# AC servo motor for machine axes

**Who needs it and why**
- We build packing and handling machines. Customers run them in three shifts, in dusty halls that get hosed down.
- Each axis needs a fanless AC servo motor with resolver feedback.
- We need 1,500 a year.

**Performance**
- 3 Nm continuous at stall, 9.2 Nm peak, 6000 rpm at most
- 1500 W continuous at 6000 rpm, in air at 40 °C
- Drive on 400 V mains, with a 560 V DC link
- Peak shaft loads: 400 N across the middle of the shaft end, 150 N pushing inward
- Bearing life of 30,000 hours at 3000 rpm under a steady 230 N across the middle of the shaft end
- Enclosure IP65; shaft exit IP64
- Insulation class F, with a contact that opens at 155 °C

**Size and mass**
- At most 300 mm behind the mounting face and 105 mm wide
- Connectors reach at most 95 mm above the shaft axis
- At most 7 kg with its coupling half

**What it must fit**
- 92 mm frame: a square pad with an 80 H7 recess 4 mm deep, and four M6 threads, 10 mm deep, on a 100 mm circle at the corners. Screws go in from the motor's side.
- Shaft end 14 j6 × 30 mm, 5 mm key, M5 thread in its end, shoulder level with the mounting face
- Jaw coupling half, size 095, fitted
- Cable plugs to MIL-DTL-5015, from above: 20-15 for power, 20-29 for feedback
- Two-pole resolver, 7 V at 10 kHz
- Phase order U, V, W turns the shaft clockwise (IEC 60034-8)

**Service and options**
- Resolver and connectors can be changed without pulling the rotor.
- Leave room for a 5 Nm holding brake in the same length. This version has none.

---

### What the loads come to

The 400 N acts 15 mm in front of the mounting face. With bearings centred 17.5 and 191.5 mm behind it, the front one carries 400 × 206.5 / 174 = 475 N. The steady 230 N becomes 273 N.

Continuous torque is a heat problem, because there is no fan. Top speed is a voltage problem: the back EMF at 6000 rpm must stay below 560 V.

### Four poles and an 80 mm stack

Eight poles would halve the flux in the stator's yoke and allow a larger bore, but the iron would see 400 Hz at top speed instead of 200 Hz. With 1500 W wanted there, I take four poles.

The stator has 24 slots and 160 sheets of 0.5 mm, 80 mm long on a 42 mm bore. Each phase has four coils of 40 turns. With an estimated fundamental gap field of 0.95 T, the EMF at 1000 rpm is 2 × 160 × 0.955 × 0.95 × 0.021 × 0.080 × 104.7 = 51 V per phase, or 88 V between phases. That is 528 V at 6000 rpm. With 44 turns it would be 581 V, above the link.

It also gives about 1.03 Nm per ampere, so 3 Nm takes 2.9 A cold. I expect hot magnets to lose a tenth, which makes it 3.2 A and 3 × 2.6 Ω × 1.49 × 3.2² = 119 W of copper loss at 145 °C. A 60 mm stack would need a third more current, and so 78 % more heat in each length of wire.

The rotor carries sixteen magnets in four rows. Each row is turned 3.75° from the next, a quarter of the 15° slot pitch, which smooths the cogging. Two kinds of sheet, each used both ways up, give all four angles. At 6000 rpm a 10.5 g magnet pulls outward with 0.0105 × 0.0185 × 628² = 77 N. Glue and a glass band hold it, and 0.6 mm of air remains outside the band.

### A finned tube between castings

A one-piece cast frame would save joints. But if it were drawn lengthwise with 1° of draft, a 2 mm fin would grow to 7.3 mm over 152 mm, and fins 8 mm apart would almost close up. An extrusion needs no draft. The body is therefore a sawn length of 6063-T6 with 24 fins, bored for the stator. The fins stand 1.3, 4.3 and 9.2 mm out of the tube and add about 240 mm to its 290 mm girth.

That gives about 0.08 m². At 10 W/m²K and a 50 K rise it sheds 40 W. The rest must leave through the castings and the flange, so the motor depends on a metal machine frame.

The front shield, rear housing and rear cover are gravity die castings in A356, turned on their seats. I estimate them at 1.2 kg together. In iron they would add 2 kg and break the mass limit.

### Keeping the stator tight in hot aluminium

The hot body grows about 0.08 mm more than the steel stack. The stack is shrunk in 0.03 to 0.16 mm tight, on retaining compound. The loosest pair would lose its grip when hot, so a lug on every sheet sits in a broached groove. At peak torque it carries 9.2 / 0.0403 = 228 N, or 9.5 N/mm² on its 0.3 mm of straight flank.

### One set of bolts, outside the seals

Four M5 bolts, 200 mm long, run from the rear housing through the body's corner ribs into the shield. Separate screws at each joint would need threads in the extrusion as well. Tightened to 1.8 Nm, each bolt pulls 1.8 kN. A frame 80 K warmer stretches it 0.17 mm more, which on a 17.4 kN/mm shank adds 3 kN. The shield's threads should strip at about 10 kN.

The bolts pass outside the three 83 mm spigots, so their holes never cross the sealed space. Each spigot has an 80 × 1.5 O-ring in a 1.15 mm gap, which squeezes it by 23 %.

### The shaft and its bearings

Both bearings are 6002-2Z. The front one locates the shaft, so the shoulder stays at the mounting face. Its aluminium seat opens by 32 × 11.5e-6 × 70 = 0.026 mm when hot, so a steel retainer clamps the outer ring. The rear bearing slides against a 90 N wave spring and takes up the 0.14 mm by which frame and shaft grow apart.

Life: 0.56 × 273 + 1.9 × 90 = 324 N equivalent load. Against a rating of 5.85 kN that gives 5,900 million turns, or about 33,000 hours at 3000 rpm.

The shaft is C45. Under 400 N, the 14.4 mm relief under the front bearing's rear edge sees 12.7 Nm, or 43 N/mm², and peak torque adds 16 N/mm² of shear. If its corners triple both, √(129² + 3 × 48²) = 153 N/mm², against about 250 that C45 stands in rotating bending. The circlip's groove sees slightly less. The key passes 9.2 / 0.007 = 1,310 N to the hub over 30 mm², which is 44 N/mm².

A hardened 20 mm sleeve is both the seal's track and the shaft's shoulder. The shield's face and the seal lie 2 mm behind it, so the coupling hub runs clear. The FKM seal rubs at 6.3 m/s.

### A neck for spanners and a brake

Behind the 7 mm flange the shield narrows to a 76 mm neck, 30 mm long. This lets the fixing screws in from behind. The tie bolts end 24 mm behind the flange, on the same corners, so hexagon screws M6 × 16 fit and much longer ones don't. Inside, about 25 mm of length at 66 mm diameter stays free for a brake.

The shrunk-in stack would leave a brake's leads no way to the rear. A groove 3 mm wide and 1.3 mm deep therefore runs along the top of the body's bore, with room for two 1 mm leads side by side. It stays inside the 83 mm spigot bores, so the O-rings' seats are whole. A 6 mm hole takes the leads on through the bearing wall, toward the power receptacle, where two pins are free.

### Resolver and connectors at the back

Between the bearings, the resolver could only be reached by taking off the rear housing and pulling a bearing. I put it behind the rear bearing, under the cover. A key sets its rotor to the magnets, and three clamps let its stator be turned to electrical zero.

The two receptacles stand side by side, 39 mm apart. In line they would need 77 mm of a housing that is 56 mm long. Their short leads end in latched plugs, and the earth lead in a ring terminal, so nothing is soldered at final assembly. The phase plug is rated 12.5 A rms, against an estimated 11.3 A at peak torque. Three switches in series, one on each phase, open at 155 °C. The slots are lined with aramid paper, which is good for 220 °C.

### Putting it together

1. Weld, wind and varnish the stator, then drop it into the body at 160 °C.
2. Build, band, balance and magnetise the rotor, then press the front shield's bearing onto it by the inner ring.
3. Hold the shaft on a centre and lower body and housing down four guide rods, so that the magnets can't pull the rotor onto the bore.
4. Fit the tie bolts, receptacles, plugs and resolver. Send 2 A from U to V, trim the resolver and close the cover.

In service, four screws and two pry notches open the cover. A new resolver must be trimmed again. A new front bearing means pulling the glued sleeve.

### Check against the brief

- **3 Nm at stall, 1500 W at 6000 rpm, 40 °C air:** to be tested in a heat run. The wire carries 9 A/mm², and this is the tightest point. The path of the other 79 W at stall, and the iron loss at 6000 rpm, must be worked out first, and the buyer asked whether the machine frame is metal.
- **9.2 Nm peak:** to be tested.
- **6000 rpm on 560 V:** 528 V by calculation; to be tested. The drive must weaken the field of a cold motor a little.
- **Shaft loads:** met, 153 N/mm² at the relief against about 250. The inward 150 N ends at the bearing retainer, which its screws clamp with 4.7 kN.
- **Bearing life:** not shown. The sum gives about 33,000 hours, but without the rotor's weight, and a spring of 95 N instead of 90 N would leave 30,000. A softer spring must be chosen before release. Grease life is to be tested.
- **IP65 and IP64:** to be tested. The tie bolts' heads lie outside the seals, where water can stand. Like the other outer screws they are only blackened, and need a coating that resists rust.
- **Class F, contact at 155 °C:** met by the ratings of what is bought. Wire, tape, slot paper and varnish are rated above class F, and the lacing cord to it.
- **Length:** met, 270 mm.
- **Width:** met, 93 mm over the rating plate.
- **Height above the axis:** met, 82 mm.
- **Mass:** met, about 6 kg with the coupling half.
- **Pad, shaft end, coupling, plugs, resolver:** met, with M6 × 16 hexagon screws, which reach 9 mm into the 10 mm threads. The spigot enters 3 mm of the 4 mm recess, and the rest is drawn or bought as asked.
- **Direction of rotation:** met by the winding's layout; to be checked on each motor.
- **Service without pulling the rotor:** met for the resolver and the receptacles. The two sockets in the bearing wall go in from the front, so changing them means taking off the rear housing.
- **Brake:** a room of 66 × 25 mm is there, with a way for its leads past the stator and through the bearing wall, but no brake has been tried in it. A maker's drawing must show that 5 Nm fits, or the neck must grow.
- **1,500 a year:** the processes suit it; not costed.

design.py (build123d, millimetres) builds the pieces and their assembly, and ends with product, the parts list, where each made piece names the folder of its shop programs. Its other words: bodies: what moves as one, the first standing still; joins: how the copies of a body hold; joints: a tree, each at 0 in the pose drawn; flexible: thin and springy; cables: drawn only; order: each copy with the way it comes from, and how far; show: about six seconds of the product at work; stands: false if it is held, hung or bolted down; mounted: what a wall, door or bench holds; in_place: wound, tied or threaded where it sits; yearly: how many are made in a year; spec: the ratings, loads, sizes and flows of such a product; drives: what moves each axis; tolerances: datums, sizes and fits that matter, by piece. Part 1 of 2:

FILE: design.py
"""Brushless AC servo motor: 92 mm frame, four poles, 3 Nm at stall, 6000 rpm at most, with resolver.

The shaft runs along x and the mounting face is x = 0. Pieces that lie on the axis are built
along their own z, with y up.
"""
from functools import cache
from math import cos, hypot, radians, sin, tan

from build123d import *


# Frame, and the joints along the axis
FRAME = 92
FLANGE_T, NECK_L, PLATE_T, BODY_L, HOUSING_L, COVER_T, RING_H = 7, 30, 7, 152, 56, 11, 7
BODY_FRONT = -(FLANGE_T + NECK_L + PLATE_T)
BODY_BACK = BODY_FRONT - BODY_L
HOUSING_BACK = BODY_BACK - HOUSING_L
LEAD_IN = 0.5
EDGE_BREAK = 0.4  # on the castings' cut edges that a hand meets
DRAFT, CORE_DRAFT = 1, 2
CAST_R = 2
PITCH = {3: 0.5, 4: 0.7, 5: 0.8}  # ISO metric coarse
CHIP_ROOM = 3  # drilled beyond a blind thread

# Spigots with O-rings, alike at all three joints
REGISTER_D, REGISTER_L, REGISTER_PLAY, REGISTER_DEPTH = 83, 6, 0.06, 7
ORING_D, ORING_CORD = 80, 1.5
ORING_AT, ORING_GROOVE_W, ORING_GROOVE_D = 3, 2, 80.7

# Front shield: IEC 72 flange, spigot 80 j6, four holes on a circle of 100
FLANGE_CORNER_D, FIXING_PCD, FIXING_D = 115, 100, 7
SPIGOT_D, SPIGOT_H, SPIGOT_BORE = 80, 3, 70
SPIGOT_BAND = [-0.009, 0.012]  # j6, with its lower limit opened by 0.002 for the lathe
NECK_D, NECK_R, NECK_STEP_D, NECK_STEP = 76, 3, 84, 1
CORNER_D = 108
BAY_D, HUB_D = 68, 46  # the bay for the optional brake
FACE_SUNK = 2  # inside the spigot, face and seal lie this far behind the shaft's shoulder
SEAL_D, SEAL_W, THROAT_D = 30, 7, 27
SEAL_BACK, BAY_FLOOR = -FACE_SUNK - SEAL_W, -FACE_SUNK - FLANGE_T
SLEEVE_D, SLEEVE_L = 20, 12  # the seal's track, whose end is the IEC 72 shoulder in the mounting face

# Bearings ISO 15 size 6002-2Z, circlip DIN 471 15 x 1
BEARING_BORE, BEARING_D, BEARING_W = 15, 32, 9
INNER_RING_D, OUTER_RING_BORE = 20.4, 21
SHAFT_CLIP_T, SHAFT_CLIP_D, CLIP_PLAY = 1, 14.3, 0.1
FRONT_BEARING = -SLEEVE_L - SHAFT_CLIP_T - BEARING_W  # its rear face
RETAINER_D, RETAINER_BORE, RETAINER_T, RETAINER_PCD, RETAINER_HOLE = 50, 28, 3, 39, 3.4
RETAINER_SCREW_D, RETAINER_THREAD_L = 3, 8
RETAINER_NIP = 0.2  # the outer ring stands this far out of its seat, so that the retainer clamps it
FRONT_HUB_END = FRONT_BEARING + RETAINER_NIP
CREEP_RING_D, CREEP_GROOVE_D = 31.5, 34.3  # O-ring that keeps the floating ring from turning
WAVE_D, WAVE_BORE, WAVE_T, WAVE_ROOM, WAVE_FREE = 31.4, 24.6, 0.4, 2, 3.8
WAVE_SUNK = 0.4  # it is squeezed from its free height, but drawn only this far into its seats

# Body
TUBE_D = 92.5
FIN_T, FIN_FIRST, FIN_PITCH, FINS = 2, 12, 8, 3
RIB_W, RIB_R, ROOT_R = 10, 1, 0.6
LINE_AT, LINE_R = 4.8, 0.4  # a fine groove along each edge of the flats
WARNING_SIDE, WARNING_R, WARNING_AT = 21, 1, -127
EXTRUDED_BORE, STATOR_LEAD_IN = 78, 3
BRAKE_GROOVE_W, BRAKE_GROOVE_DEPTH = 3, 1.3  # along the top of the bore, for the optional brake's leads; too narrow for the stack's lug
TIE_PCD, TIE_D, TIE_L, TIE_OUT, TIE_HOLE, TIE_SINK_D = 97, 5, 200, 6, 5.5, 9
TIE_THREAD_L, TIE_HEAD_D, TIE_KEY, TIE_SHANK_D = 22, 8.5, 4, 4.48  # rolled thread on a thin shank
TIE_SEAT = BODY_FRONT + PLATE_T + TIE_OUT - TIE_L

# Rear housing, from its front face
HOUSING_SIZE, HOUSING_CORNER_D, HOUSING_EDGE_R = 92.5, 110, 2
PAD_W, PAD_L, PAD_TOP, PAD_FRONT, PAD_R, PAD_DRAFT = 78, 40, 58, -7, 1, 2
PAD_FOOT, PAD_SEAM, PAD_STEP = 36, 51, 0.2
PAD_BACK = PAD_FRONT - PAD_L
LEDGE_W, PAD_BLEND = 64, 1.5
WALL_FRONT, WALL_BACK = -4, -13  # the bearing wall
FRONT_ROOM_D, REAR_ROOM_D, REAR_HUB_D, REAR_HUB_END = 73.5, 78.5, 41, 11
SPRING_SEAT_BORE, SPRING_SEAT_T, ROTOR_ROOM_D = 26, 3, 36
WELL_D, WELL_FLOOR, SHUTE_D, SHUTE_AT = 30, 42, 22, 16  # lead wells under the receptacles
EARTH_PCD, EARTH_ANGLE, EARTH_D, EARTH_L = 63, 185, 4, 8
BRAKE_LEAD_ANGLE, BRAKE_LEAD_HOLE = 152, 6  # on the earth screw's circle, for the optional brake's leads
LOCK_WASHER_T, LOCK_WASHER_TEETH = 0.5, 10
TERMINAL_T, TERMINAL_REACH, TERMINAL_H, TERMINAL_W = 0.8, 7, 6, 3.6

# Keyed plugs with a latch; the stator's two sockets snap into windows in the bearing wall
WINDOW_PCD, WINDOW_PLAY = 63, 0.2
WINDOW_ANGLES = {"phase": 120, "switch": 60}
PLUG_W = {"phase": 10.5, "switch": 7.5, "resolver": 8.5}
PLUG_T, PLUG_AT, PLUG_NOSE, PLUG_GRIP, PLUG_PLAY, POLE_PITCH = 3.5, -0.75, 9, 5, 0.1, 3
LATCH_W, LATCH_T, LATCH_AT, CATCH_AT, CATCH_L, BARB = 3, 0.6, 2.5, 1, 1.5, 0.4
LATCH_RISE, CATCH_ROOM = 1, 0.2  # the latch's tail stands off the grip, so that pressing it frees the barb
PORT_T, PORT_MARGIN, PORT_OUT, PORT_IN, PORT_ARM, PORT_SLIT = 7, 5.5, 4, 3, 1, 0.9
PORT_FLOAT = 0.5  # room between a socket's barbs and the wall, whose front is as cast

# Rear cover, from the joint
COVER_SIZE, COVER_CORNER_D, COVER_EDGE_R = HOUSING_SIZE, 109.5, 1
PRY_ANGLES, PRY_AT, PRY_L, PRY_W, PRY_DEPTH = (0, 270), 47, 14, 7, 1.5  # notches to lever it off, on the far side and underneath
RING_D, RING_DRAFT, RECESS_D, RECESS_DEPTH = 76, 3, 61, 4
COVER_ROOM_D, COVER_ROOM_DEPTH = 71.5, 8
COVER_SCREW_X, COVER_SCREW_Y, COVER_SINK_D, COVER_SINK = 81, 50, 7.5, 5
COVER_SCREW_D, COVER_SCREW_L, COVER_HOLE, COVER_THREAD_L = 4, 16, 4.5, 13
LABEL_L, LABEL_W, LABEL_T = 26, 13, 0.1
PLATE_L, PLATE_W, PLATE_FOIL, PLATE_R = 50, 32, 0.5, 2  # rating plate on the far side

# Receptacles: MIL-DTL-5015 box type, shell size 20, thread 1 1/4-18 UNEF
SOCKET_PITCH, SOCKET_AT = 39, PAD_BACK + 19.5
SOCKET_FLANGE, SOCKET_FLANGE_T, SOCKET_CORNER_D, SOCKET_HOLES, SOCKET_HOLE = 38, 4, 50.5, 29.4, 3.2
SHELL_THREAD_D, SHELL_PITCH, SHELL_D, SHELL_BORE, SHELL_H = 31.75, 25.4 / 18, 30.2, 27, 19
SHELL_TURNS, SHELL_NOSE, SHELL_KEY_W, SHELL_KEY_H = 12, 1.5, 2, 1.3
BARREL_D, BARREL_L, INSERT_D, INSERT_BEAD, CUP_L = 28.5, 6, 25, 0.6, 4
POWER_PIN_D, POWER_PIN_H, POWER_PIN_R = 2.4, 16.5, 7
SIGNAL_PIN_D, SIGNAL_PIN_H, SIGNAL_PIN_R = 1.6, 14, 8.6
SOCKET_SCREW_D, SOCKET_SCREW_L, SOCKET_THREAD_L = 3, 10, 8
GASKET_SIZE, GASKET_R, GASKET_T, GASKET_SQUEEZE = 38.8, 5, 1, 0.2
SOCKET_SEAT = PAD_TOP + GASKET_T - GASKET_SQUEEZE

# Stator: 24 slots, four coils of 40 turns of 0.67 wire in each phase, 88 V peak at 1000 rpm
SHEET_T, SHEETS = 0.5, 160
STACK_L = SHEETS * SHEET_T
STACK_FRONT = -78
STACK_BACK, STACK_MID = STACK_FRONT - STACK_L, STACK_FRONT - STACK_L / 2
STATOR_D, STATOR_BORE, SHRINK_FIT = 80, 42, 0.1
SHRINK_BAND = [-0.04, 0.06]  # on the laminations' rim: 0.03 to 0.16 tight in the body's H7 bore
LUG_W, LUG_H, LUG_PLAY = 4, 0.8, 0.2  # a lug in a broached groove of the body clocks the stack and keeps it from turning when hot
SLOTS, TOOTH_W, SLOT_R, SLOT_MOUTH, TOOTH_TIP = 24, 2.8, 2.5, 1.8, 1.5
SLOT_ANGLE = 360 / SLOTS
SLOT_TOP = STATOR_BORE / 2 + TOOTH_TIP
SLOT_CENTRE = (SLOT_R + TOOTH_W / 2) / sin(radians(SLOT_ANGLE / 2))
WELD_GROOVES, WELD_GROOVE_R = 4, 1.5
LINER_T, LINER_OUT, SLOT_PLAY = 0.25, 3, 0.02
WEDGE_T, WEDGE_LAP = 0.5, 2.5  # the wedge is a U whose legs lap so far down inside the liner
POLES, COIL_SPAN = 4, 5
COIL_CHAIN = ((0, 5), (11, 6), (12, 17), (23, 18))  # a phase's slots, coil by coil, in which its current goes in and comes out
END_TURN_BORE, END_TURN_D, BUNDLE_R, TIER_FIRST, TIER_H, TIER_PITCH, LEG_W = 65, 73, 1.6, 3, 7, 7.5, 4
TAPE_T, TAPE_FROM = 0.2, 4  # tape round each end turn, from so many degrees past its slots
END_TURN_L = TIER_FIRST + 2 * TIER_PITCH + TIER_H
END_TURN_R = (END_TURN_BORE + END_TURN_D) / 4
# U, V, W follow each other clockwise, seen from the drive end, and the shaft turns that way (IEC 60034-8)
PHASE_TIERS = {"U": (2, 0), "V": (1, 1), "W": (0, 2)}  # front, rear: all phases are equally long
PHASE_ANGLES = {"U": 195, "V": 135, "W": 75}  # 120 electrical degrees apart; a phase's slot 0 lies half a slot after its angle
POWER_LEAD_D, SIGNAL_LEAD_D = 1.6, 1
LEAD_BEND, LEAD_LANE, SWITCH_LANE = 4, 7, 9.5  # their bend radius in diameters, and how far behind the end turns they run
LINK_D, LINK_LANE, CORD_D, LACINGS = 1, 1.2, 0.8, 6
SWITCH_D, SWITCH_H, SWITCH_R, CAP_T, CAP_L = 9, 4.5, 27, 0.5, 7
SWITCH_ANGLES = {"U": 285, "V": 315, "W": 255}  # one switch on two coil sides of each phase

# Rotor: four rows of magnets, staggered to skew the field by one slot
CORE_D, CORE_SEAT_D, PRESS_FIT = 34, 20, 0.02
KNURL_DEPTH = 0.2  # the core's seat has a straight knurl, which bites into laminations and balance plates; drawn plain
MAGNET_D, MAGNET_ARC, MAGNET_ROWS, GLUE_GAP = 40, 75, 4, 0.05
MAGNET_L, ROW_L = 19.6, STACK_L / MAGNET_ROWS  # each row's pack of laminations is gauged to within half a sheet
SKEWS = [(row - (MAGNET_ROWS - 1) / 2) * SLOT_ANGLE / MAGNET_ROWS for row in range(MAGNET_ROWS)]  # from the keyway to each row's north pole
POLE_RIB_W, POLE_RIB_H, PUNCH_R = 4.3, 0.6, 0.25  # ribs between the poles place the magnets
CLOCK_W, TAB_H, TAB_PLAY, CORE_KEYWAY_DEPTH = 3, 1, 0.04, 1.2  # keyways in line clock the core's tabs and the resolver's key
BAND_T, BALANCE_T = 0.4, 4
ROTOR_TURN = 20  # the key's place past the top

# Resolver, size 21, from the housing's front face
RESOLVER_D, RESOLVER_L, RESOLVER_BORE, RESOLVER_ROTOR_D, RESOLVER_GAP = 52.4, 26, 12, 33, 0.4
RESOLVER_FRONT, RESOLVER_PLAY = -8, 0.04
RESOLVER_BACK = RESOLVER_FRONT - RESOLVER_L
RESOLVER_GROOVE_D, RESOLVER_GROOVE_W = 48, 3
LEAD_BLOCK_X, LEAD_BLOCK_W, LEAD_BLOCK_L, LEAD_BLOCK_TOP = 23, 10.5, 10, 3  # its socket, on its rear face
RESOLVER_KEY_L, RESOLVER_KEYWAY_DEPTH = 12, 1.8  # key DIN 6885 A 3 x 3 x 12
CLAMP_D, CLAMP_T, CLAMP_FOOT_D, CLAMP_FOOT_H, CLAMP_HOLE, CLAMP_GAP = 10, 2, 6, 2, 3.2, 0.2
CLAMP_PCD, CLAMP_FIRST, CLAMPS, CLAMP_SCREW_D = 59, 90, 3, 3
CLAMP_FACE = WALL_BACK - CLAMP_GAP - CLAMP_FOOT_H
NUT_D, NUT_PITCH, NUT_FLATS, NUT_H = 10, 1, 16, 8.4
NUT_WASHER_BORE, NUT_WASHER_T, THREAD_OUT = 10.5, 1, 11

# Shaft: IEC 72 end 14 j6 x 30, tapped M5, key DIN 6885 A 5 x 5 x 20
END_D, END_L, END_TAP_D, END_TAP_L = 14, 30, 5, 15
KEY_W, KEY_L, KEYWAY_DEPTH = 5, 20, 3
KEYWAY_W, CLOCK_KEYWAY_W = KEY_W - 0.02, CLOCK_W - 0.02  # N9
JOURNAL_D, JOURNAL_BAND = BEARING_BORE + 0.005, [-0.004, 0.004]  # k5
END_BAND = [-0.003, 0.008]  # j6
SHAFT_D, REAR_SHAFT_D, COLLAR_D, COLLAR_L, NECKED_D = 19, 17.5, 24, 5, 14.5
CENTRE_HOLE = 3  # its depth, 60 degrees
RELIEF_W, RELIEF_DEPTH, THREAD_RELIEF_W, THREAD_RELIEF_D = 1.5, 0.3, 2, 8.4
CORE_SEAT_FRONT, CORE_SEAT_BACK = STACK_FRONT + BALANCE_T, STACK_BACK - BALANCE_T - 2
REAR_SHOULDER = BODY_BACK + BEARING_W
RESOLVER_SHOULDER = BODY_BACK + RESOLVER_FRONT
RESOLVER_SEAT_END = BODY_BACK + RESOLVER_BACK + 3
SHAFT_BACK = BODY_BACK + RESOLVER_BACK - THREAD_OUT

# Jaw coupling hub of size 095, home against the shoulder
COUPLING_D, JAW_L, JAW_ARC = 53.6, 12.5, 36
COUPLING_L, JAWS, JAW_BORE, SET_SCREW_D, SET_SCREW_L = END_L, 3, 26, 5, 12
KEY_TOP = END_D / 2 - KEYWAY_DEPTH + KEY_W

AXIS_HEIGHT = HOUSING_SIZE / 2
UP = (Align.CENTER, Align.CENTER, Align.MIN)
DOWN = (Align.CENTER, Align.CENTER, Align.MAX)


def lean(length, angle):
    return length * tan(radians(angle))


def polar(radius, angle):
    return radius * cos(radians(angle)), radius * sin(radians(angle))


def square_pattern(width, height):
    return [(i * width / 2, j * height / 2) for i, j in ((1, 1), (-1, 1), (-1, -1), (1, -1))]


TIE_POINTS = [polar(TIE_PCD / 2, 45 + 90 * k) for k in range(4)]
COVER_POINTS = square_pattern(COVER_SCREW_X, COVER_SCREW_Y)
CLAMP_POINTS = [polar(CLAMP_PCD / 2, CLAMP_FIRST + 360 / CLAMPS * k) for k in range(CLAMPS)]
RETAINER_POINTS = [polar(RETAINER_PCD / 2, 90 * k) for k in range(4)]
EARTH_POINT = polar(EARTH_PCD / 2, EARTH_ANGLE)
BRAKE_LEAD_POINT = polar(EARTH_PCD / 2, BRAKE_LEAD_ANGLE)
SOCKET_POINTS = square_pattern(SOCKET_HOLES, SOCKET_HOLES)
SOCKET_X = (-SOCKET_PITCH / 2, SOCKET_PITCH / 2)  # power, feedback
POWER_PINS = dict(zip("ABCDEF", (polar(POWER_PIN_R, -30 - 60 * k) for k in range(6))), G=(0, 0))
SIGNAL_PINS = dict(zip("ABCDEFGHJKLM", (polar(SIGNAL_PIN_R, -15 - 30 * k) for k in range(12))))
SIGNAL_PINS.update(zip("NPRS", (polar(SIGNAL_PIN_R / 2, -45 - 90 * k) for k in range(4))), T=(0, 0))


def half_section(points):
    """The half section of a round piece, from corners (r, z), or (r, z, radius) where they are rounded."""
    with BuildSketch(Plane.XZ) as section:
        Polygon(*[p[:2] for p in points], align=None)
        for r, z, radius in (p for p in points if len(p) == 3):
            fillet(section.vertices().sort_by_distance((r, z, 0))[0], radius)
    return section.sketch


def spigot(z, way):
    """Corners of a spigot with its O-ring groove, from the joint face at z to its tip."""
    r, groove = (REGISTER_D - REGISTER_PLAY) / 2, ORING_GROOVE_D / 2
    near, far = ORING_AT - ORING_GROOVE_W / 2, ORING_AT + ORING_GROOVE_W / 2
    corners = [(r, 0), (r, near), (groove, near), (groove, far), (r, far), (r, REGISTER_L - LEAD_IN), (r - LEAD_IN, REGISTER_L)]
    return [(radius, z + way * out) for radius, out in corners]


def register(z, way):
    """Corners of the bore that takes a spigot, from its mouth at z inward; the O-ring enters at 27 degrees."""
    r = REGISTER_D / 2
    return [(r + LEAD_IN, z), (r, z + way * 2 * LEAD_IN), (r, z + way * REGISTER_DEPTH)]


def frame_block(size, corner_d, z, length, draft):
    """A length of the frame's outline, a square with turned corners, drafted away from z."""
    with BuildPart() as block:
        with BuildSketch(Plane.XY.offset(z)):
            Rectangle(size, size)
        extrude(amount=length, taper=draft)
        cone = [(0, z), (corner_d / 2, z), (corner_d / 2 - lean(abs(length), draft), z + length), (0, z + length)]
        revolve(half_section(cone), Axis.Z, mode=Mode.INTERSECT)
    return block.part


def face_outline(part, axis, at):
    """The outline of the largest flat face that lies across the axis at that place."""
    faces = part.faces().filter_by(axis).filter_by_position(axis, at - LEAD_IN, at + LEAD_IN)
    return faces.sort_by(SortBy.AREA)[-1].outer_wire()


def blind_thread(d, length):
    """The room of a blind tapped hole, down from z = 0."""
    with BuildPart() as hole:
        Cylinder(d / 2, length, align=DOWN)
        Cylinder((d - PITCH[d]) / 2, length + CHIP_ROOM, align=DOWN)
    return hole.part


def tube(outside, bore, length, edge=0):
    with BuildPart() as ring:
        Cylinder(outside / 2, length, align=UP)
        if edge:
            chamfer(ring.edges().filter_by(GeomType.CIRCLE), edge)
        Cylinder(bore / 2, length, align=UP, mode=Mode.SUBTRACT)
    return ring.part


# ---------------------------------------------------------------- castings and body

SHIELD_BAY = [
    (BAY_D / 2, BODY_FRONT - REGISTER_L),
    (BAY_D / 2 - lean(BAY_FLOOR - BODY_FRONT + REGISTER_L, CORE_DRAFT), BAY_FLOOR, CAST_R),
    (HUB_D / 2 + lean(BAY_FLOOR - FRONT_HUB_END, CORE_DRAFT), BAY_FLOOR, CAST_R),
    (HUB_D / 2, FRONT_HUB_END),
]
SHIELD_FACE = [(SPIGOT_D / 2 - LEAD_IN, SPIGOT_H), (SPIGOT_D / 2, SPIGOT_H - LEAD_IN), (SPIGOT_D / 2, 0), (FLANGE_CORNER_D / 2, 0), (FLANGE_CORNER_D / 2, -FLANGE_T)]
NECK_STEP_EDGE = [(NECK_STEP_D / 2, EDGE_BREAK - FLANGE_T - NECK_STEP), (NECK_STEP_D / 2 - EDGE_BREAK, -FLANGE_T - NECK_STEP)]
SEAL_SEAT = [
    (SPIGOT_BORE / 2 + EDGE_BREAK, SPIGOT_H), (SPIGOT_BORE / 2, SPIGOT_H - EDGE_BREAK), (SPIGOT_BORE / 2, -FACE_SUNK),
    (SEAL_D / 2 + LEAD_IN, -FACE_SUNK), (SEAL_D / 2, -FACE_SUNK - 2 * LEAD_IN), (SEAL_D / 2, SEAL_BACK),
]
FRONT_BEARING_SEAT = [
    (BEARING_D / 2 + LEAD_IN, FRONT_HUB_END), (BEARING_D / 2, FRONT_HUB_END + LEAD_IN), (BEARING_D / 2, FRONT_BEARING + BEARING_W),
    (THROAT_D / 2, FRONT_BEARING + BEARING_W), (THROAT_D / 2, SEAL_BACK),
]


def make_front_shield():
    """Its diagonals lie along x and y, so that the die parts across two corners and the flats need no draft."""
    with BuildPart() as shield:
        revolve(half_section([
            *SEAL_SEAT[::-1], *SHIELD_FACE, (NECK_STEP_D / 2, -FLANGE_T), *NECK_STEP_EDGE,
            (NECK_D / 2, -FLANGE_T - NECK_STEP, NECK_R), (NECK_D / 2, BODY_FRONT + PLATE_T, NECK_R),
            (CORNER_D / 2, BODY_FRONT + PLATE_T), (CORNER_D / 2, BODY_FRONT), *spigot(BODY_FRONT, -1), *SHIELD_BAY, *FRONT_BEARING_SEAT,
        ]), Axis.Z)
        Box(FRAME, FRAME, 2 * BODY_L, rotation=(0, 0, 45), mode=Mode.INTERSECT)
        for z in (0, -FLANGE_T, BODY_FRONT + PLATE_T, BODY_FRONT):
            chamfer(face_outline(shield.part, Axis.Z, z).edges(), EDGE_BREAK)
        with Locations(Plane((0, 0, FRONT_HUB_END), x_dir=(1, 0, 0), z_dir=(0, 0, -1))), Locations(RETAINER_POINTS):
            add(blind_thread(RETAINER_SCREW_D, RETAINER_THREAD_L), mode=Mode.SUBTRACT)
        with PolarLocations(FIXING_PCD / 2, 4):
            Cylinder(FIXING_D / 2, FLANGE_T, align=DOWN, mode=Mode.SUBTRACT)
        chamfer(shield.edges(Select.LAST).filter_by(GeomType.CIRCLE), LEAD_IN)
        with Locations((0, 0, BODY_FRONT)), PolarLocations(TIE_PCD / 2, 4):
            Cylinder(TIE_D / 2, PLATE_T, align=UP, mode=Mode.SUBTRACT)
    return shield.part


def make_bearing_retainer():
    with BuildPart() as retainer:
        add(tube(RETAINER_D, RETAINER_BORE, RETAINER_T))
        with Locations(RETAINER_POINTS):
            Hole(RETAINER_HOLE / 2)
    return retainer.part


def body_profile():
    """The extruded section: a round tube with a flat, six fins and a corner rib on each side."""
    with BuildSketch() as profile:
        Circle(TUBE_D / 2)
        Rectangle(FRAME, FRAME, mode=Mode.INTERSECT)
        places = [side * (FIN_FIRST + k * FIN_PITCH) for side in (-1, 1) for k in range(FINS)]
        with Locations([(0, y) for y in places]):
            SlotOverall(FRAME, FIN_T)
        with Locations([(x, 0) for x in places]):
            SlotOverall(FRAME, FIN_T, rotation=90)
        for angle in (45, 135):
            RectangleRounded(CORNER_D - LEAD_IN, RIB_W, RIB_R, rotation=angle)
        roots = [v for v in profile.vertices() if hypot(v.X, v.Y) < TUBE_D / 2 + 0.1 and min(abs(v.X), abs(v.Y)) > FIN_FIRST]
        fillet(roots, ROOT_R)
        Circle(EXTRUDED_BORE / 2, mode=Mode.SUBTRACT)
        with PolarLocations(FRAME / 2, 4), Locations((0, -LINE_AT), (0, LINE_AT)):
            Circle(LINE_R, mode=Mode.SUBTRACT)
        with Locations(TIE_POINTS):
            Circle(TIE_HOLE / 2, mode=Mode.SUBTRACT)
    return profile.sketch


STATOR_STOP = STACK_FRONT - BODY_BACK
BODY_SEAT = [*register(0, 1), (STATOR_D / 2, REGISTER_DEPTH + STATOR_LEAD_IN), (STATOR_D / 2, STATOR_STOP)]
LUG_GROOVE_W, LUG_GROOVE_R = LUG_W + 2 * LUG_PLAY, STATOR_D / 2 + LUG_H + LUG_PLAY


def make_body():
    with BuildPart() as body:
        extrude(body_profile(), BODY_L)
        revolve(half_section([(0, 0), *BODY_SEAT, (0, STATOR_STOP)]), Axis.Z, mode=Mode.SUBTRACT)
        revolve(half_section([(0, BODY_L), *register(BODY_L, -1), (0, BODY_L - REGISTER_DEPTH)]), Axis.Z, mode=Mode.SUBTRACT)
        Box(LUG_GROOVE_W, LUG_GROOVE_R, BODY_L, align=(Align.CENTER, Align.MAX, Align.MIN), mode=Mode.SUBTRACT)
        Box(BRAKE_GROOVE_W, STATOR_D / 2 + BRAKE_GROOVE_DEPTH, BODY_L, align=(Align.CENTER, Align.MIN, Align.MIN), mode=Mode.SUBTRACT)
    return body.part


def warning_outline():
    """The warning label, flat: a triangle that points along +x."""
    with BuildSketch() as triangle:
        RegularPolygon(WARNING_SIDE / 2 / cos(radians(30)), 3)
        fillet(triangle.vertices(), WARNING_R)
    return triangle.sketch


def make_warning_label():
    """It lies on the body's tube, whose top is z = 0."""
    with BuildPart() as label:
        with BuildSketch(Plane.YZ):
            with Locations((0, -TUBE_D / 2)):
                Circle(TUBE_D / 2 + LABEL_T)
                Circle(TUBE_D / 2, mode=Mode.SUBTRACT)
        extrude(amount=WARNING_SIDE, both=True)
        extrude(warning_outline(), WARNING_SIDE / 2, both=True, mode=Mode.INTERSECT)
    return label.part


FRONT_ROOM = [
    (FRONT_ROOM_D / 2, REGISTER_L),
    (FRONT_ROOM_D / 2 - lean(REGISTER_L - WALL_FRONT, CORE_DRAFT), WALL_FRONT, CAST_R / 2),
    (REAR_HUB_D / 2 + lean(REAR_HUB_END - WALL_FRONT, CORE_DRAFT), WALL_FRONT, CAST_R),
    (REAR_HUB_D / 2, REAR_HUB_END),
]
REAR_ROOM_FLOOR_R = REAR_ROOM_D / 2 - lean(HOUSING_L + WALL_BACK, CORE_DRAFT)
PAD_PLANE = Plane((0, PAD_TOP, SOCKET_AT), x_dir=(1, 0, 0), z_dir=(0, 1, 0))


def housing_outside(front=0, back=-HOUSING_L, top=PAD_TOP):
    """The housing's skin with its pad and ledge. A slide of the die forms each side, so that only the pad needs draft."""
    flat = HOUSING_SIZE / 2
    with BuildPart() as skin:
        with BuildSketch(Plane.XY.offset(back)) as section:
            Rectangle(HOUSING_SIZE, HOUSING_SIZE)
            Circle(HOUSING_CORNER_D / 2, mode=Mode.INTERSECT)
            fillet(section.vertices(), HOUSING_EDGE_R)
        extrude(amount=front - back)
        foot = lean(PAD_TOP - PAD_FOOT, PAD_DRAFT)
        for step, height in ((0, top), (PAD_STEP, PAD_SEAM)):
            with BuildSketch(Plane((0, PAD_FOOT, PAD_FRONT - PAD_L / 2), x_dir=(1, 0, 0), z_dir=(0, 1, 0))):
                RectangleRounded(PAD_W + 2 * (foot + step), PAD_L + 2 * (foot + step), PAD_R + foot + step)
            extrude(amount=height - PAD_FOOT, taper=PAD_DRAFT)
        with BuildSketch(Plane.XY.offset(back)):
            Rectangle(LEDGE_W, flat, align=(Align.CENTER, Align.MIN))
        extrude(amount=PAD_BACK - back)
        wall = PAD_STEP + lean(PAD_TOP - flat - PAD_BLEND, PAD_DRAFT)
        for z, way, width in ((PAD_BACK - wall, -1, LEDGE_W - 1), (PAD_FRONT + wall, 1, LEDGE_W - 7)):
            blend = [(flat - 1, z - way), (flat + PAD_BLEND, z - way), (flat + PAD_BLEND, z + way * PAD_BLEND), (flat - 1, z + way * PAD_BLEND)]
            with BuildSketch(Plane.YZ):
                Polygon(*blend[::-way], align=None)
                with Locations(blend[2]):
                    Circle(PAD_BLEND + 0.03, mode=Mode.SUBTRACT)
            extrude(amount=width / 2, both=True)
    return skin.part


def lead_well(side, top=PAD_TOP):
    """The cored well under one receptacle and its shute into the resolver room."""
    with BuildPart() as well:
        with BuildSketch(PAD_PLANE.offset(WELL_FLOOR - PAD_TOP)):
            with Locations((side * SOCKET_PITCH / 2, 0)):
                Circle(WELL_D / 2 - lean(PAD_TOP - WELL_FLOOR, CORE_DRAFT))
        extrude(amount=top - WELL_FLOOR, taper=-CORE_DRAFT)
        fillet(well.edges().group_by(Axis.Y)[0], CAST_R)
        with BuildSketch(PAD_PLANE.offset(WELL_FLOOR + CAST_R - PAD_TOP)):
            with Locations((side * SHUTE_AT, 0)):
                Circle(SHUTE_D / 2)
        extrude(amount=RESOLVER_D / 2 - WELL_FLOOR - CAST_R, taper=CORE_DRAFT)
    return well.part


SPRING_SEAT, RESOLVER_SEAT_R = -WAVE_ROOM, (RESOLVER_D + RESOLVER_PLAY) / 2
REAR_BEARING_SEAT = [(BEARING_D / 2 + LEAD_IN, REAR_HUB_END), (BEARING_D / 2, REAR_HUB_END - LEAD_IN), (BEARING_D / 2, SPRING_SEAT)]
CREEP_GROOVE = (BEARING_W - ORING_GROOVE_W) / 2, (BEARING_W + ORING_GROOVE_W) / 2
RESOLVER_SEAT = [
    (RESOLVER_SEAT_R + LEAD_IN, WALL_BACK), (RESOLVER_SEAT_R, WALL_BACK + LEAD_IN), (RESOLVER_SEAT_R, RESOLVER_FRONT),
    (ROTOR_ROOM_D / 2, RESOLVER_FRONT), (ROTOR_ROOM_D / 2, SPRING_SEAT - SPRING_SEAT_T),
    (SPRING_SEAT_BORE / 2, SPRING_SEAT - SPRING_SEAT_T), (SPRING_SEAT_BORE / 2, SPRING_SEAT),
]


def window_size(kind):
    return PLUG_W[kind] + PORT_MARGIN + WINDOW_PLAY, PORT_T + WINDOW_PLAY


def window_place(kind):
    """On the back of the bearing wall, with y pointing away from the axis."""
    return Rot(0, 0, WINDOW_ANGLES[kind] - 90) * Pos(0, WINDOW_PCD / 2, WALL_BACK)


def make_rear_housing():
    rear_face = Plane((0, 0, -HOUSING_L), x_dir=(1, 0, 0), z_dir=(0, 0, -1))
    with BuildPart() as housing:
        add(housing_outside(top=PAD_TOP + 1))
        with Locations(PAD_PLANE):
            Box(2 * PAD_W, 2 * PAD_L, PAD_L, align=UP, mode=Mode.SUBTRACT)
        for axis, at in ((Axis.Z, 0), (Axis.Z, -HOUSING_L), (Axis.Y, PAD_TOP)):
            chamfer(face_outline(housing.part, axis, at).edges(), EDGE_BREAK)
        revolve(half_section([(0, 0), *spigot(0, 1), FRONT_ROOM[0], FRONT_ROOM[-1], (0, REAR_HUB_END)]), Axis.Z)
        revolve(half_section([*FRONT_ROOM, (FRONT_ROOM_D / 2, REAR_HUB_END)]), Axis.Z, mode=Mode.SUBTRACT)
        revolve(half_section([
            (0, -HOUSING_L), *register(-HOUSING_L, 1), (REAR_ROOM_D / 2 - lean(REGISTER_DEPTH, CORE_DRAFT), REGISTER_DEPTH - HOUSING_L),
            (REAR_ROOM_FLOOR_R, WALL_BACK, CAST_R / 2), *RESOLVER_SEAT, *REAR_BEARING_SEAT[::-1], (0, REAR_HUB_END),
        ]), Axis.Z, mode=Mode.SUBTRACT)
        with Locations((0, 0, CREEP_GROOVE[0])):
            Cylinder(CREEP_GROOVE_D / 2, ORING_GROOVE_W, align=UP, mode=Mode.SUBTRACT)
        for side in (-1, 1):
            add(lead_well(side), mode=Mode.SUBTRACT)
        with Locations(PAD_PLANE), Locations([(x, 0) for x in SOCKET_X]), Locations(SOCKET_POINTS):
            add(blind_thread(SOCKET_SCREW_D, SOCKET_THREAD_L), mode=Mode.SUBTRACT)
        with Locations(rear_face), Locations(TIE_POINTS):
            CounterBoreHole(TIE_HOLE / 2, TIE_SINK_D / 2, TIE_SEAT - HOUSING_BACK)
        with Locations(rear_face), Locations(COVER_POINTS):
            add(blind_thread(COVER_SCREW_D, COVER_THREAD_L), mode=Mode.SUBTRACT)
        for points, d in ((CLAMP_POINTS, CLAMP_SCREW_D), ([EARTH_POINT], EARTH_D), ([BRAKE_LEAD_POINT], BRAKE_LEAD_HOLE)):
            with Locations((0, 0, WALL_BACK)), Locations(points):
                Cylinder(d / 2, WALL_FRONT - WALL_BACK + CAST_R, align=UP, mode=Mode.SUBTRACT)
        for kind in WINDOW_ANGLES:
            with BuildSketch(Plane(window_place(kind))):
                SlotOverall(*window_size(kind))
            extrude(amount=WALL_FRONT - WALL_BACK + CAST_R, mode=Mode.SUBTRACT)
    return housing.part


COVER_RING = [
    (RING_D / 2 + lean(RING_H, RING_DRAFT), -COVER_T, CAST_R),
    (RING_D / 2, -COVER_T - RING_H, LEAD_IN),
    (RECESS_D / 2, -COVER_T - RING_H, LEAD_IN),
    (RECESS_D / 2 - lean(RECESS_DEPTH, RING_DRAFT), RECESS_DEPTH - COVER_T - RING_H, CAST_R / 2),
    (0, RECESS_DEPTH - COVER_T - RING_H),
]
COVER_ROOM = [(0, -COVER_ROOM_DEPTH), (COVER_ROOM_D / 2 - lean(COVER_ROOM_DEPTH + REGISTER_L, RING_DRAFT), -COVER_ROOM_DEPTH, CAST_R), (COVER_ROOM_D / 2, REGISTER_L)]


def cover_outside():
    """The cover's skin: the plate with its raised ring."""
    with BuildPart() as skin:
        add(frame_block(COVER_SIZE, COVER_CORNER_D, 0, -COVER_T, DRAFT))
        fillet(skin.edges().group_by(Axis.Z)[0], COVER_EDGE_R)
        revolve(half_section([(0, 0), (RING_D / 2 + 2 * CAST_R, 0), (RING_D / 2 + 2 * CAST_R, -COVER_T), *COVER_RING]), Axis.Z)
    return skin.part


def make_rear_cover():
    with BuildPart() as cover:
        add(cover_outside())
        chamfer(face_outline(cover.part, Axis.Z, 0).edges(), EDGE_BREAK)
        revolve(half_section([(0, 0), *spigot(0, 1), (0, REGISTER_L)]), Axis.Z)
        revolve(half_section([*COVER_ROOM, (0, REGISTER_L)]), Axis.Z, mode=Mode.SUBTRACT)
        with Locations(Plane((0, 0, -COVER_T), x_dir=(1, 0, 0), z_dir=(0, 0, -1))), Locations(COVER_POINTS):
            CounterBoreHole(COVER_HOLE / 2, COVER_SINK_D / 2, COVER_SINK)
        chamfer(cover.edges(Select.LAST).filter_by(GeomType.CIRCLE).group_by(Axis.Z)[0], EDGE_BREAK)
        with BuildSketch():
            with Locations([Rot(0, 0, angle) * Pos(PRY_AT, 0) for angle in PRY_ANGLES]):
                SlotOverall(PRY_L, PRY_W, rotation=90)
        extrude(amount=-PRY_DEPTH, mode=Mode.SUBTRACT)
    return cover.part


def make_tamper_label():
    with BuildPart() as label:
        Box(LABEL_L, LABEL_W, LABEL_T, align=UP)
    return label.part


def make_rating_plate():
    with BuildPart() as plate:
        with BuildSketch():
            RectangleRounded(PLATE_L, PLATE_W, PLATE_R)
        extrude(amount=PLATE_FOIL)
    return plate.part


# ---------------------------------------------------------------- stator

def slot_flank(inset, radius):
    """The point of a slot's flank, moved in by inset, that lies at that distance from the axis."""
    half = radians(SLOT_ANGLE / 2)
    return radius, radius * tan(half) - (TOOTH_W / 2 + inset) / cos(half)


def slot_outline(inset=0, top=SLOT_TOP):
    """A pear-shaped slot on +x between parallel teeth."""
    x, y = slot_flank(inset, top)
    dx, dy = polar(SLOT_R - inset, 90 + SLOT_ANGLE / 2)
    with BuildSketch() as slot:
        with BuildLine():
            Polyline((SLOT_CENTRE + dx, dy), (x, y), (x, -y), (SLOT_CENTRE + dx, -dy))
            ThreePointArc((SLOT_CENTRE + dx, -dy), (SLOT_CENTRE + SLOT_R - inset, 0), (SLOT_CENTRE + dx, dy))
        make_face()
    return slot.sketch


def make_stator_lamination():
    slot = slot_outline()
    with BuildPart() as lamination:
        with BuildSketch():
            Circle((STATOR_D + SHRINK_FIT) / 2)
            with Locations((0, -STATOR_D / 2 - LUG_H)):
                RectangleRounded(LUG_W, LUG_W, LEAD_IN, align=(Align.CENTER, Align.MIN))
            Circle(STATOR_BORE / 2, mode=Mode.SUBTRACT)
            with PolarLocations(0, SLOTS, SLOT_ANGLE / 2):
                add(slot, mode=Mode.SUBTRACT)
            with PolarLocations(STATOR_BORE / 2, SLOTS, SLOT_ANGLE / 2):
                Rectangle(3 * TOOTH_TIP, SLOT_MOUTH, mode=Mode.SUBTRACT)
            with PolarLocations(STATOR_D / 2, WELD_GROOVES, 45):
                Circle(WELD_GROOVE_R, mode=Mode.SUBTRACT)
        extrude(amount=SHEET_T)
    return lamination.part


LINER_TOP, LINED = SLOT_TOP + 2 * SLOT_PLAY, LINER_T + 2 * SLOT_PLAY
WEDGE_CENTRE = (SLOT_TOP + SLOT_PLAY - TOOTH_W / 2 - LINED) / (1 - sin(radians(SLOT_ANGLE / 2)))
WEDGE_R = WEDGE_CENTRE - SLOT_TOP - SLOT_PLAY
WEDGE_END = WEDGE_CENTRE + polar(WEDGE_R, 90 + SLOT_ANGLE / 2)[0] + polar(WEDGE_LAP, SLOT_ANGLE / 2)[0]


def make_slot_liner():
    with BuildPart() as liner:
        extrude(slot_outline(SLOT_PLAY, LINER_TOP), STACK_L / 2 + LINER_OUT, both=True)
        extrude(slot_outline(SLOT_PLAY + LINER_T), STACK_L / 2 + LINER_OUT, both=True, mode=Mode.SUBTRACT)
    return liner.part


def wedge_outline(inset, end):
    """The room that a wedge spans, moved in by inset: its crown closes the slot's mouth, and its legs run along the liner to end."""
    x, y = slot_flank(LINED + inset, end)
    dx, dy = polar(WEDGE_R - inset, 90 + SLOT_ANGLE / 2)
    with BuildSketch() as room:
        with BuildLine():
            Polyline((WEDGE_CENTRE + dx, -dy), (x, -y), (x, y), (WEDGE_CENTRE + dx, dy))
            ThreePointArc((WEDGE_CENTRE + dx, dy), (WEDGE_CENTRE - WEDGE_R + inset, 0), (WEDGE_CENTRE + dx, -dy))
        make_face()
    return room.sketch


def make_slot_wedge():
    with BuildPart() as wedge:
        extrude(wedge_outline(0, WEDGE_END), STACK_L / 2 + LINER_OUT, both=True)
        extrude(wedge_outline(WEDGE_T, SLOT_CENTRE), STACK_L / 2 + LINER_OUT, both=True, mode=Mode.SUBTRACT)
    return wedge.part


def tier_end(tier):
    """How far from the stack's middle a tier of end turns ends."""
    return STACK_L / 2 + TIER_FIRST + tier * TIER_PITCH + TIER_H


BUNDLE_W, TAPED = (END_TURN_D - END_TURN_BORE) / 2, TAPE_T + SLOT_PLAY
LINK_R = END_TURN_D / 2 + TAPED + SLOT_PLAY + LINK_D / 2


def tier_middles(phase):
    """Where a phase's end turns lie, from the stack's middle: front, rear."""
    return [way * (tier_end(tier) - TIER_H / 2) for way, tier in zip((1, -1), PHASE_TIERS[phase])]


def make_winding(phase):
    """One phase: four coils in series, wound in turn left and right. Their end turns are bent out over the yoke, each phase in its own tier.
    Each sleeved link runs outside the rear end turns, from the slot where one coil finishes to the slot, a pole further on, where the next starts."""
    tiers, span = tier_middles(phase), COIL_SPAN * SLOT_ANGLE
    with BuildPart() as side:
        with BuildSketch(Plane.XY.offset(tiers[1] - TIER_H / 2)):
            add(slot_outline(LINED, WEDGE_END + SLOT_PLAY))
            add(wedge_outline(WEDGE_T + SLOT_PLAY, WEDGE_END + 1))
        extrude(amount=tiers[0] - tiers[1] + TIER_H, dir=(0, 0, 1))
        with BuildSketch(Plane.YZ.offset(SLOT_CENTRE)):
            with Locations([(0, z) for z in tiers]):
                RectangleRounded(LEG_W, TIER_H - 1, LEG_W / 4)
        extrude(amount=END_TURN_R - SLOT_CENTRE)
    with BuildPart() as coil:
        with BuildSketch(Plane.XZ.rotated((0, 0, SLOT_ANGLE / 4))):
            with Locations([(END_TURN_R, z) for z in tiers]):
                RectangleRounded(BUNDLE_W, TIER_H, BUNDLE_R)
        revolve(axis=Axis.Z, revolution_arc=span + SLOT_ANGLE / 2)
        with Locations([Rot(0, 0, SLOT_ANGLE / 2 + k * span) for k in (0, 1)]):
            add(side.part)
    with BuildPart() as link:
        with BuildSketch(Plane.XZ):
            with Locations((LINK_R, 0)):
                Circle(LINK_D / 2)
        revolve(axis=Axis.Z, revolution_arc=360 / POLES)
        with PolarLocations(END_TURN_R, 2, 0, 720 / POLES), Locations(Rot(0, 90, 0)):
            Cylinder(0.7 * LINK_D, LINK_R - END_TURN_R + 0.6 * LINK_D, align=UP)
    with BuildPart() as winding:
        with PolarLocations(0, POLES):
            add(coil.part)
        with Locations([Pos(0, 0, tiers[1] + (-1) ** k * LINK_LANE) * Rot(0, 0, (finish + 0.5) * SLOT_ANGLE) for k, (_, finish) in enumerate(COIL_CHAIN[:-1])]):
            add(link.part)
    return winding.part


def make_phase_tape():
    """Half-lapped round one end turn, wherever the other phases pass it."""
    with BuildPart() as tape:
        with BuildSketch(Plane.XZ.rotated((0, 0, SLOT_ANGLE / 2 + TAPE_FROM))):
            with Locations((END_TURN_R, 0)):
                for out, mode in ((TAPED, Mode.ADD), (SLOT_PLAY, Mode.SUBTRACT)):
                    RectangleRounded(BUNDLE_W + 2 * out, TIER_H + 2 * out, BUNDLE_R + out, mode=mode)
        revolve(axis=Axis.Z, revolution_arc=COIL_SPAN * SLOT_ANGLE - 2 * TAPE_FROM)
    return tape.part


def make_lacing(links=0):
    """A loop of cord round all three tiers, between two slots; at the rear it takes in the links too."""
    out = TAPED + CORD_D / 2
    with BuildPart() as lacing:
        with BuildSketch(Plane.XZ, mode=Mode.PRIVATE) as loop:
            with Locations((links / 2, 0)):
                RectangleRounded(BUNDLE_W + 2 * out + links, END_TURN_L - TIER_FIRST + 2 * out, BUNDLE_R + out)
        with BuildSketch(Plane.XY):
            with Locations((-BUNDLE_W / 2 - out, 0)):
                Circle(CORD_D / 2)
        sweep(path=loop.sketch.wire())
    return lacing.part


def make_switch_cap():
    """It parts the switch, which is on the control circuit, from the winding; its skirt stands past the switch."""
    bore = SWITCH_D / 2 + SLOT_PLAY
    with BuildPart() as cap:
        revolve(half_section([(0, 0), (bore + CAP_T, 0, CAP_T), (bore + CAP_T, -CAP_L), (bore, -CAP_L), (bore, -CAP_T), (0, -CAP_T)]), Axis.Z)
    return cap.part


def make_thermal_switch():
    with BuildPart() as switch:
        Cylinder(SWITCH_D / 2, SWITCH_H, align=DOWN)
        fillet(switch.edges().filter_by(GeomType.CIRCLE), LEAD_IN)
    return switch.part


# ---------------------------------------------------------------- rotor

CORE_SEAT_FIT, RESOLVER_SEAT_D = CORE_SEAT_D + PRESS_FIT, RESOLVER_BORE - 0.02
SHAFT_CLIP_GROOVE = FRONT_BEARING + BEARING_W, FRONT_BEARING + BEARING_W + SHAFT_CLIP_T + CLIP_PLAY

DRIVE_END = [
    (END_D / 2 - LEAD_IN, END_L), (END_D / 2, END_L - LEAD_IN), (END_D / 2, 0), (JOURNAL_D / 2, -2 * LEAD_IN), (JOURNAL_D / 2, FRONT_BEARING),
    (SHAFT_D / 2, FRONT_BEARING), (SHAFT_D / 2, CORE_SEAT_FRONT + COLLAR_L), (COLLAR_D / 2, CORE_SEAT_FRONT + COLLAR_L), (COLLAR_D / 2, CORE_SEAT_FRONT),
]
RESOLVER_END = [
    (THREAD_RELIEF_D / 2, SHAFT_BACK), (NUT_D / 2, SHAFT_BACK + (NUT_D - THREAD_RELIEF_D) / 2), (NUT_D / 2, RESOLVER_SEAT_END),
    (RESOLVER_SEAT_D / 2 - LEAD_IN, RESOLVER_SEAT_END), (RESOLVER_SEAT_D / 2, RESOLVER_SEAT_END + LEAD_IN), (RESOLVER_SEAT_D / 2, RESOLVER_SHOULDER),
    (NECKED_D / 2, RESOLVER_SHOULDER), (NECKED_D / 2, BODY_BACK - 3 * LEAD_IN), (JOURNAL_D / 2, BODY_BACK - LEAD_IN), (JOURNAL_D / 2, REAR_SHOULDER),
    (REAR_SHAFT_D / 2, REAR_SHOULDER), (REAR_SHAFT_D / 2, CORE_SEAT_BACK), (SHAFT_D / 2, CORE_SEAT_BACK),
    (CORE_SEAT_FIT / 2, CORE_SEAT_BACK + 2 * LEAD_IN), (CORE_SEAT_FIT / 2, CORE_SEAT_FRONT),
]
# Grooves as (diameter, from, to): grinding reliefs, the circlip's groove and the thread's run-out
DRIVE_END_GROOVES = [
    (END_D - 2 * RELIEF_DEPTH, 0, RELIEF_W), (SHAFT_CLIP_D, *SHAFT_CLIP_GROOVE),
    (BEARING_BORE - 2 * RELIEF_DEPTH, FRONT_BEARING, FRONT_BEARING + RELIEF_W),
]
RESOLVER_END_GROOVES = [
    (THREAD_RELIEF_D, RESOLVER_SEAT_END - THREAD_RELIEF_W, RESOLVER_SEAT_END),
    (RESOLVER_BORE - 2 * RELIEF_DEPTH, RESOLVER_SHOULDER - RELIEF_W, RESOLVER_SHOULDER),
    (BEARING_BORE - 2 * RELIEF_DEPTH, REAR_SHOULDER - RELIEF_W, REAR_SHOULDER),
    (CORE_SEAT_D - 2 * RELIEF_DEPTH, CORE_SEAT_FRONT - RELIEF_W, CORE_SEAT_FRONT),
]
# Keyways, all in one line, as (middle, length, width, floor's radius, seat's radius); the core's runs out at the rear
RESOLVER_KEY_AT, RESOLVER_KEY_FLOOR = RESOLVER_SHOULDER - RESOLVER_L / 2, RESOLVER_BORE / 2 - RESOLVER_KEYWAY_DEPTH
CORE_KEYWAY = CORE_SEAT_BACK - CLOCK_W, STACK_FRONT + CLOCK_W / 2 + LEAD_IN
KEYWAYS = [
    (END_L / 2, KEY_L, KEYWAY_W, END_D / 2 - KEYWAY_DEPTH, END_D / 2),
    (sum(CORE_KEYWAY) / 2, CORE_KEYWAY[1] - CORE_KEYWAY[0], CLOCK_KEYWAY_W, CORE_SEAT_D / 2 - CORE_KEYWAY_DEPTH, CORE_SEAT_D / 2),
    (RESOLVER_KEY_AT, RESOLVER_KEY_L, CLOCK_KEYWAY_W, RESOLVER_KEY_FLOOR, RESOLVER_BORE / 2),
]


def make_shaft():
    with BuildPart() as shaft:
        revolve(half_section([(0, END_L), *DRIVE_END, *RESOLVER_END[::-1], (lean(CENTRE_HOLE, 30), SHAFT_BACK), (0, SHAFT_BACK + CENTRE_HOLE)]), Axis.Z)
        for d, start, end in DRIVE_END_GROOVES + RESOLVER_END_GROOVES:
            with Locations((0, 0, start)):
                add(tube(2 * COLLAR_D, d, end - start), mode=Mode.SUBTRACT)
        for middle, length, width, floor, _ in KEYWAYS:
            with BuildSketch(Plane.ZX.offset(floor)):
                with Locations((middle, 0)):
                    SlotOverall(length, width)
            extrude(amount=KEY_W, mode=Mode.SUBTRACT)
        with Locations((0, 0, END_L)):
            add(blind_thread(END_TAP_D, END_TAP_L), mode=Mode.SUBTRACT)
    return shaft.part


def rotor_sheet_outline(skew):
    """A ring with a tab for the shaft's keyway on +y, and ribs between its poles, which stand skew degrees past the tab."""
    with BuildSketch() as sheet:
        Circle(CORE_D / 2)
        with PolarLocations(CORE_D / 2, POLES, 90 + skew + 180 / POLES):
            RectangleRounded(2 * POLE_RIB_H, POLE_RIB_W, PUNCH_R)
        Circle(CORE_SEAT_D / 2, mode=Mode.SUBTRACT)
        with Locations((0, CORE_SEAT_D / 2)):
            RectangleRounded(CLOCK_KEYWAY_W - TAB_PLAY, 2 * TAB_H, PUNCH_R)
    return sheet.sketch


def make_rotor_lamination(skew=SKEWS[0]):
    """For the first row, and turned over for the last."""
    with BuildPart() as lamination:
        extrude(rotor_sheet_outline(skew), SHEET_T, dir=(0, 0, 1))
    return lamination.part


def make_middle_lamination():
    """For the second row, and turned over for the third."""
    return make_rotor_lamination(SKEWS[1])


def make_balance_plate():
    with BuildPart() as plate:
        add(tube(MAGNET_D, CORE_SEAT_D, BALANCE_T))
        chamfer(plate.edges().filter_by(GeomType.CIRCLE), LEAD_IN)
    return plate.part


def make_magnet():
    with BuildPart() as magnet:
        inner, outer, end = CORE_D / 2 + GLUE_GAP, MAGNET_D / 2, MAGNET_L / 2
        revolve(half_section([(inner, -end), (outer, -end), (outer, end), (inner, end)]), Axis.Z, MAGNET_ARC)
    return magnet.part


def make_banding():
    return tube(MAGNET_D + 2 * BAND_T, MAGNET_D + GLUE_GAP, STACK_L + BALANCE_T)


def make_key(length, width):
    with BuildPart() as key:
        with BuildSketch(Plane.ZX):
            SlotOverall(length, width)
        extrude(amount=width)
    return key.part


def make_coupling_hub():
    with BuildPart() as hub:
        add(tube(COUPLING_D, END_D + 0.02, COUPLING_L, LEAD_IN))
        chamfer(hub.edges().filter_by(GeomType.CIRCLE).group_by(SortBy.RADIUS)[0], LEAD_IN)
        Box(KEY_W + 0.02, KEY_TOP + 0.3, COUPLING_L, align=(Align.CENTER, Align.MIN, Align.MIN), mode=Mode.SUBTRACT)
        with Locations(Plane.ZX), Locations((END_L / 2, 0)):
            Cylinder(SET_SCREW_D / 2, COUPLING_D, align=UP, mode=Mode.SUBTRACT)
        root, tip = COUPLING_L - LEAD_IN, COUPLING_L + JAW_L
        jaw = half_section([(JAW_BORE / 2, root), (COUPLING_D / 2, root), (COUPLING_D / 2, tip, LEAD_IN), (JAW_BORE / 2, tip, LEAD_IN)])
        for k in range(JAWS):
            revolve(Rot(0, 0, 30 - JAW_ARC / 2 + 360 / JAWS * k) * jaw, Axis.Z, JAW_ARC)
    return hub.part


# ---------------------------------------------------------------- bearings and seals

def make_inner_ring():
    return tube(INNER_RING_D, BEARING_BORE, BEARING_W)


def make_outer_ring():
    return tube(BEARING_D, OUTER_RING_BORE, BEARING_W, 0.3)


def make_shaft_sleeve():
    return tube(SLEEVE_D, BEARING_BORE, SLEEVE_L, 0.3)


def make_circlip(groove_d, back, lug, thickness):
    """A tapered ring with two eyes; back and lug are its radial widths."""
    r, gap = groove_d / 2, lug / 2
    small, large = (r, 0), (r + 0.75 * back, -0.25 * back)
    with BuildPart() as clip:
        with BuildSketch():
            for (radius, centre), mode in ((large, Mode.ADD), (small, Mode.SUBTRACT)):
                with Locations((0, centre)):
                    Circle(radius, mode=mode)
            eyes = [polar(r + lug * 0.55, 90 + side * 45 * lug / (r + lug / 2)) for side in (-1, 1)]
            with Locations(eyes):
                Circle(lug * 0.45)
                Circle(lug * 0.23, mode=Mode.SUBTRACT)
            Rectangle(gap, groove_d, align=(Align.CENTER, Align.MIN), mode=Mode.SUBTRACT)
        extrude(amount=thickness)
    return clip.part


def make_wave_spring():
    """Three waves with a gap."""
    swing = (WAVE_ROOM + WAVE_SUNK - WAVE_T) / 2
    rims = [Edge.make_spline([Vector(*polar(d / 2, a), swing * cos(radians(3 * a)) - WAVE_T / 2) for a in range(35, 386, 10)]) for d in (WAVE_BORE, WAVE_D)]
    with BuildPart() as spring:
        extrude(Face.make_surface_from_curves(*rims), WAVE_T, dir=(0, 0, 1))
    return spring.part


def make_shaft_seal():
    """Its main lip points inward and its dust lip outward, with grease between them."""
    lip, rim = SLEEVE_D / 2 - 0.15, SEAL_D / 2 + 0.1
    with BuildPart() as seal:
        revolve(half_section([
            (lip + 0.8, 1), (lip + 2, 1), (lip + 2, SEAL_W - 1.5), (rim - 1.5, SEAL_W - 1.5), (rim - 1.5, 0), (rim - LEAD_IN, 0), (rim, LEAD_IN), (rim, SEAL_W),
            (lip + 0.15, SEAL_W), (lip + 0.15, SEAL_W - 0.4), (lip + 0.8, SEAL_W - 1.2), (lip + 0.8, 4), (lip, 2),
        ]), Axis.Z)
    return seal.part


def make_o_ring(bore):
    with BuildPart() as ring:
        Torus((bore + ORING_CORD) / 2, ORING_CORD / 2)
    return ring.part


# ---------------------------------------------------------------- resolver and wiring

@cache
def plug_room(kind):
    """The hollow of a socket, in from its mouth at z = 0: the latch's groove keys it, and a window takes the latch's barb."""
    with BuildPart() as room:
        with Locations((0, PLUG_AT, 0)):
            Box(PLUG_W[kind] + PLUG_PLAY, PLUG_T + PLUG_PLAY, PLUG_NOSE + PLUG_PLAY, align=UP)
        Box(LATCH_W + PLUG_PLAY, LATCH_AT + PLUG_PLAY / 2, PLUG_NOSE + PLUG_PLAY, align=(Align.CENTER, Align.MIN, Align.MIN))
        with Locations((0, 0, CATCH_AT - CATCH_ROOM)):
            Box(LATCH_W + PLUG_PLAY, PORT_T / 2, CATCH_ROOM + CATCH_L + PLUG_PLAY, align=(Align.CENTER, Align.MIN, Align.MIN))
    return room.part


def make_plug(kind):
    """Its shoulder is z = 0. The latch springs from the nose and reaches back over the grip; its contacts aren't drawn."""
    top, under = PLUG_AT + PLUG_T / 2, LATCH_AT - LATCH_T
    with BuildPart() as plug:
        with Locations((0, PLUG_AT, 0)):
            Box(PLUG_W[kind], PLUG_T, PLUG_NOSE, align=UP)
            chamfer(plug.edges().group_by(Axis.Z)[-1], 0.3)
            Box(PLUG_W[kind] + 2, PLUG_T, PLUG_GRIP, align=DOWN)
        with BuildSketch(Plane.YZ):
            Polygon((top, PLUG_NOSE - 1.5), (under, PLUG_NOSE - 1.5), (under, 0), (under + LATCH_RISE, -PLUG_GRIP), (LATCH_AT + LATCH_RISE, -PLUG_GRIP),
                    (LATCH_AT, 0), (LATCH_AT, CATCH_AT), (LATCH_AT + BARB, CATCH_AT), (LATCH_AT, CATCH_AT + CATCH_L),
                    (LATCH_AT, PLUG_NOSE - LEAD_IN), (top, PLUG_NOSE - LEAD_IN), align=None)
        extrude(amount=LATCH_W / 2, both=True)
    return plug.part
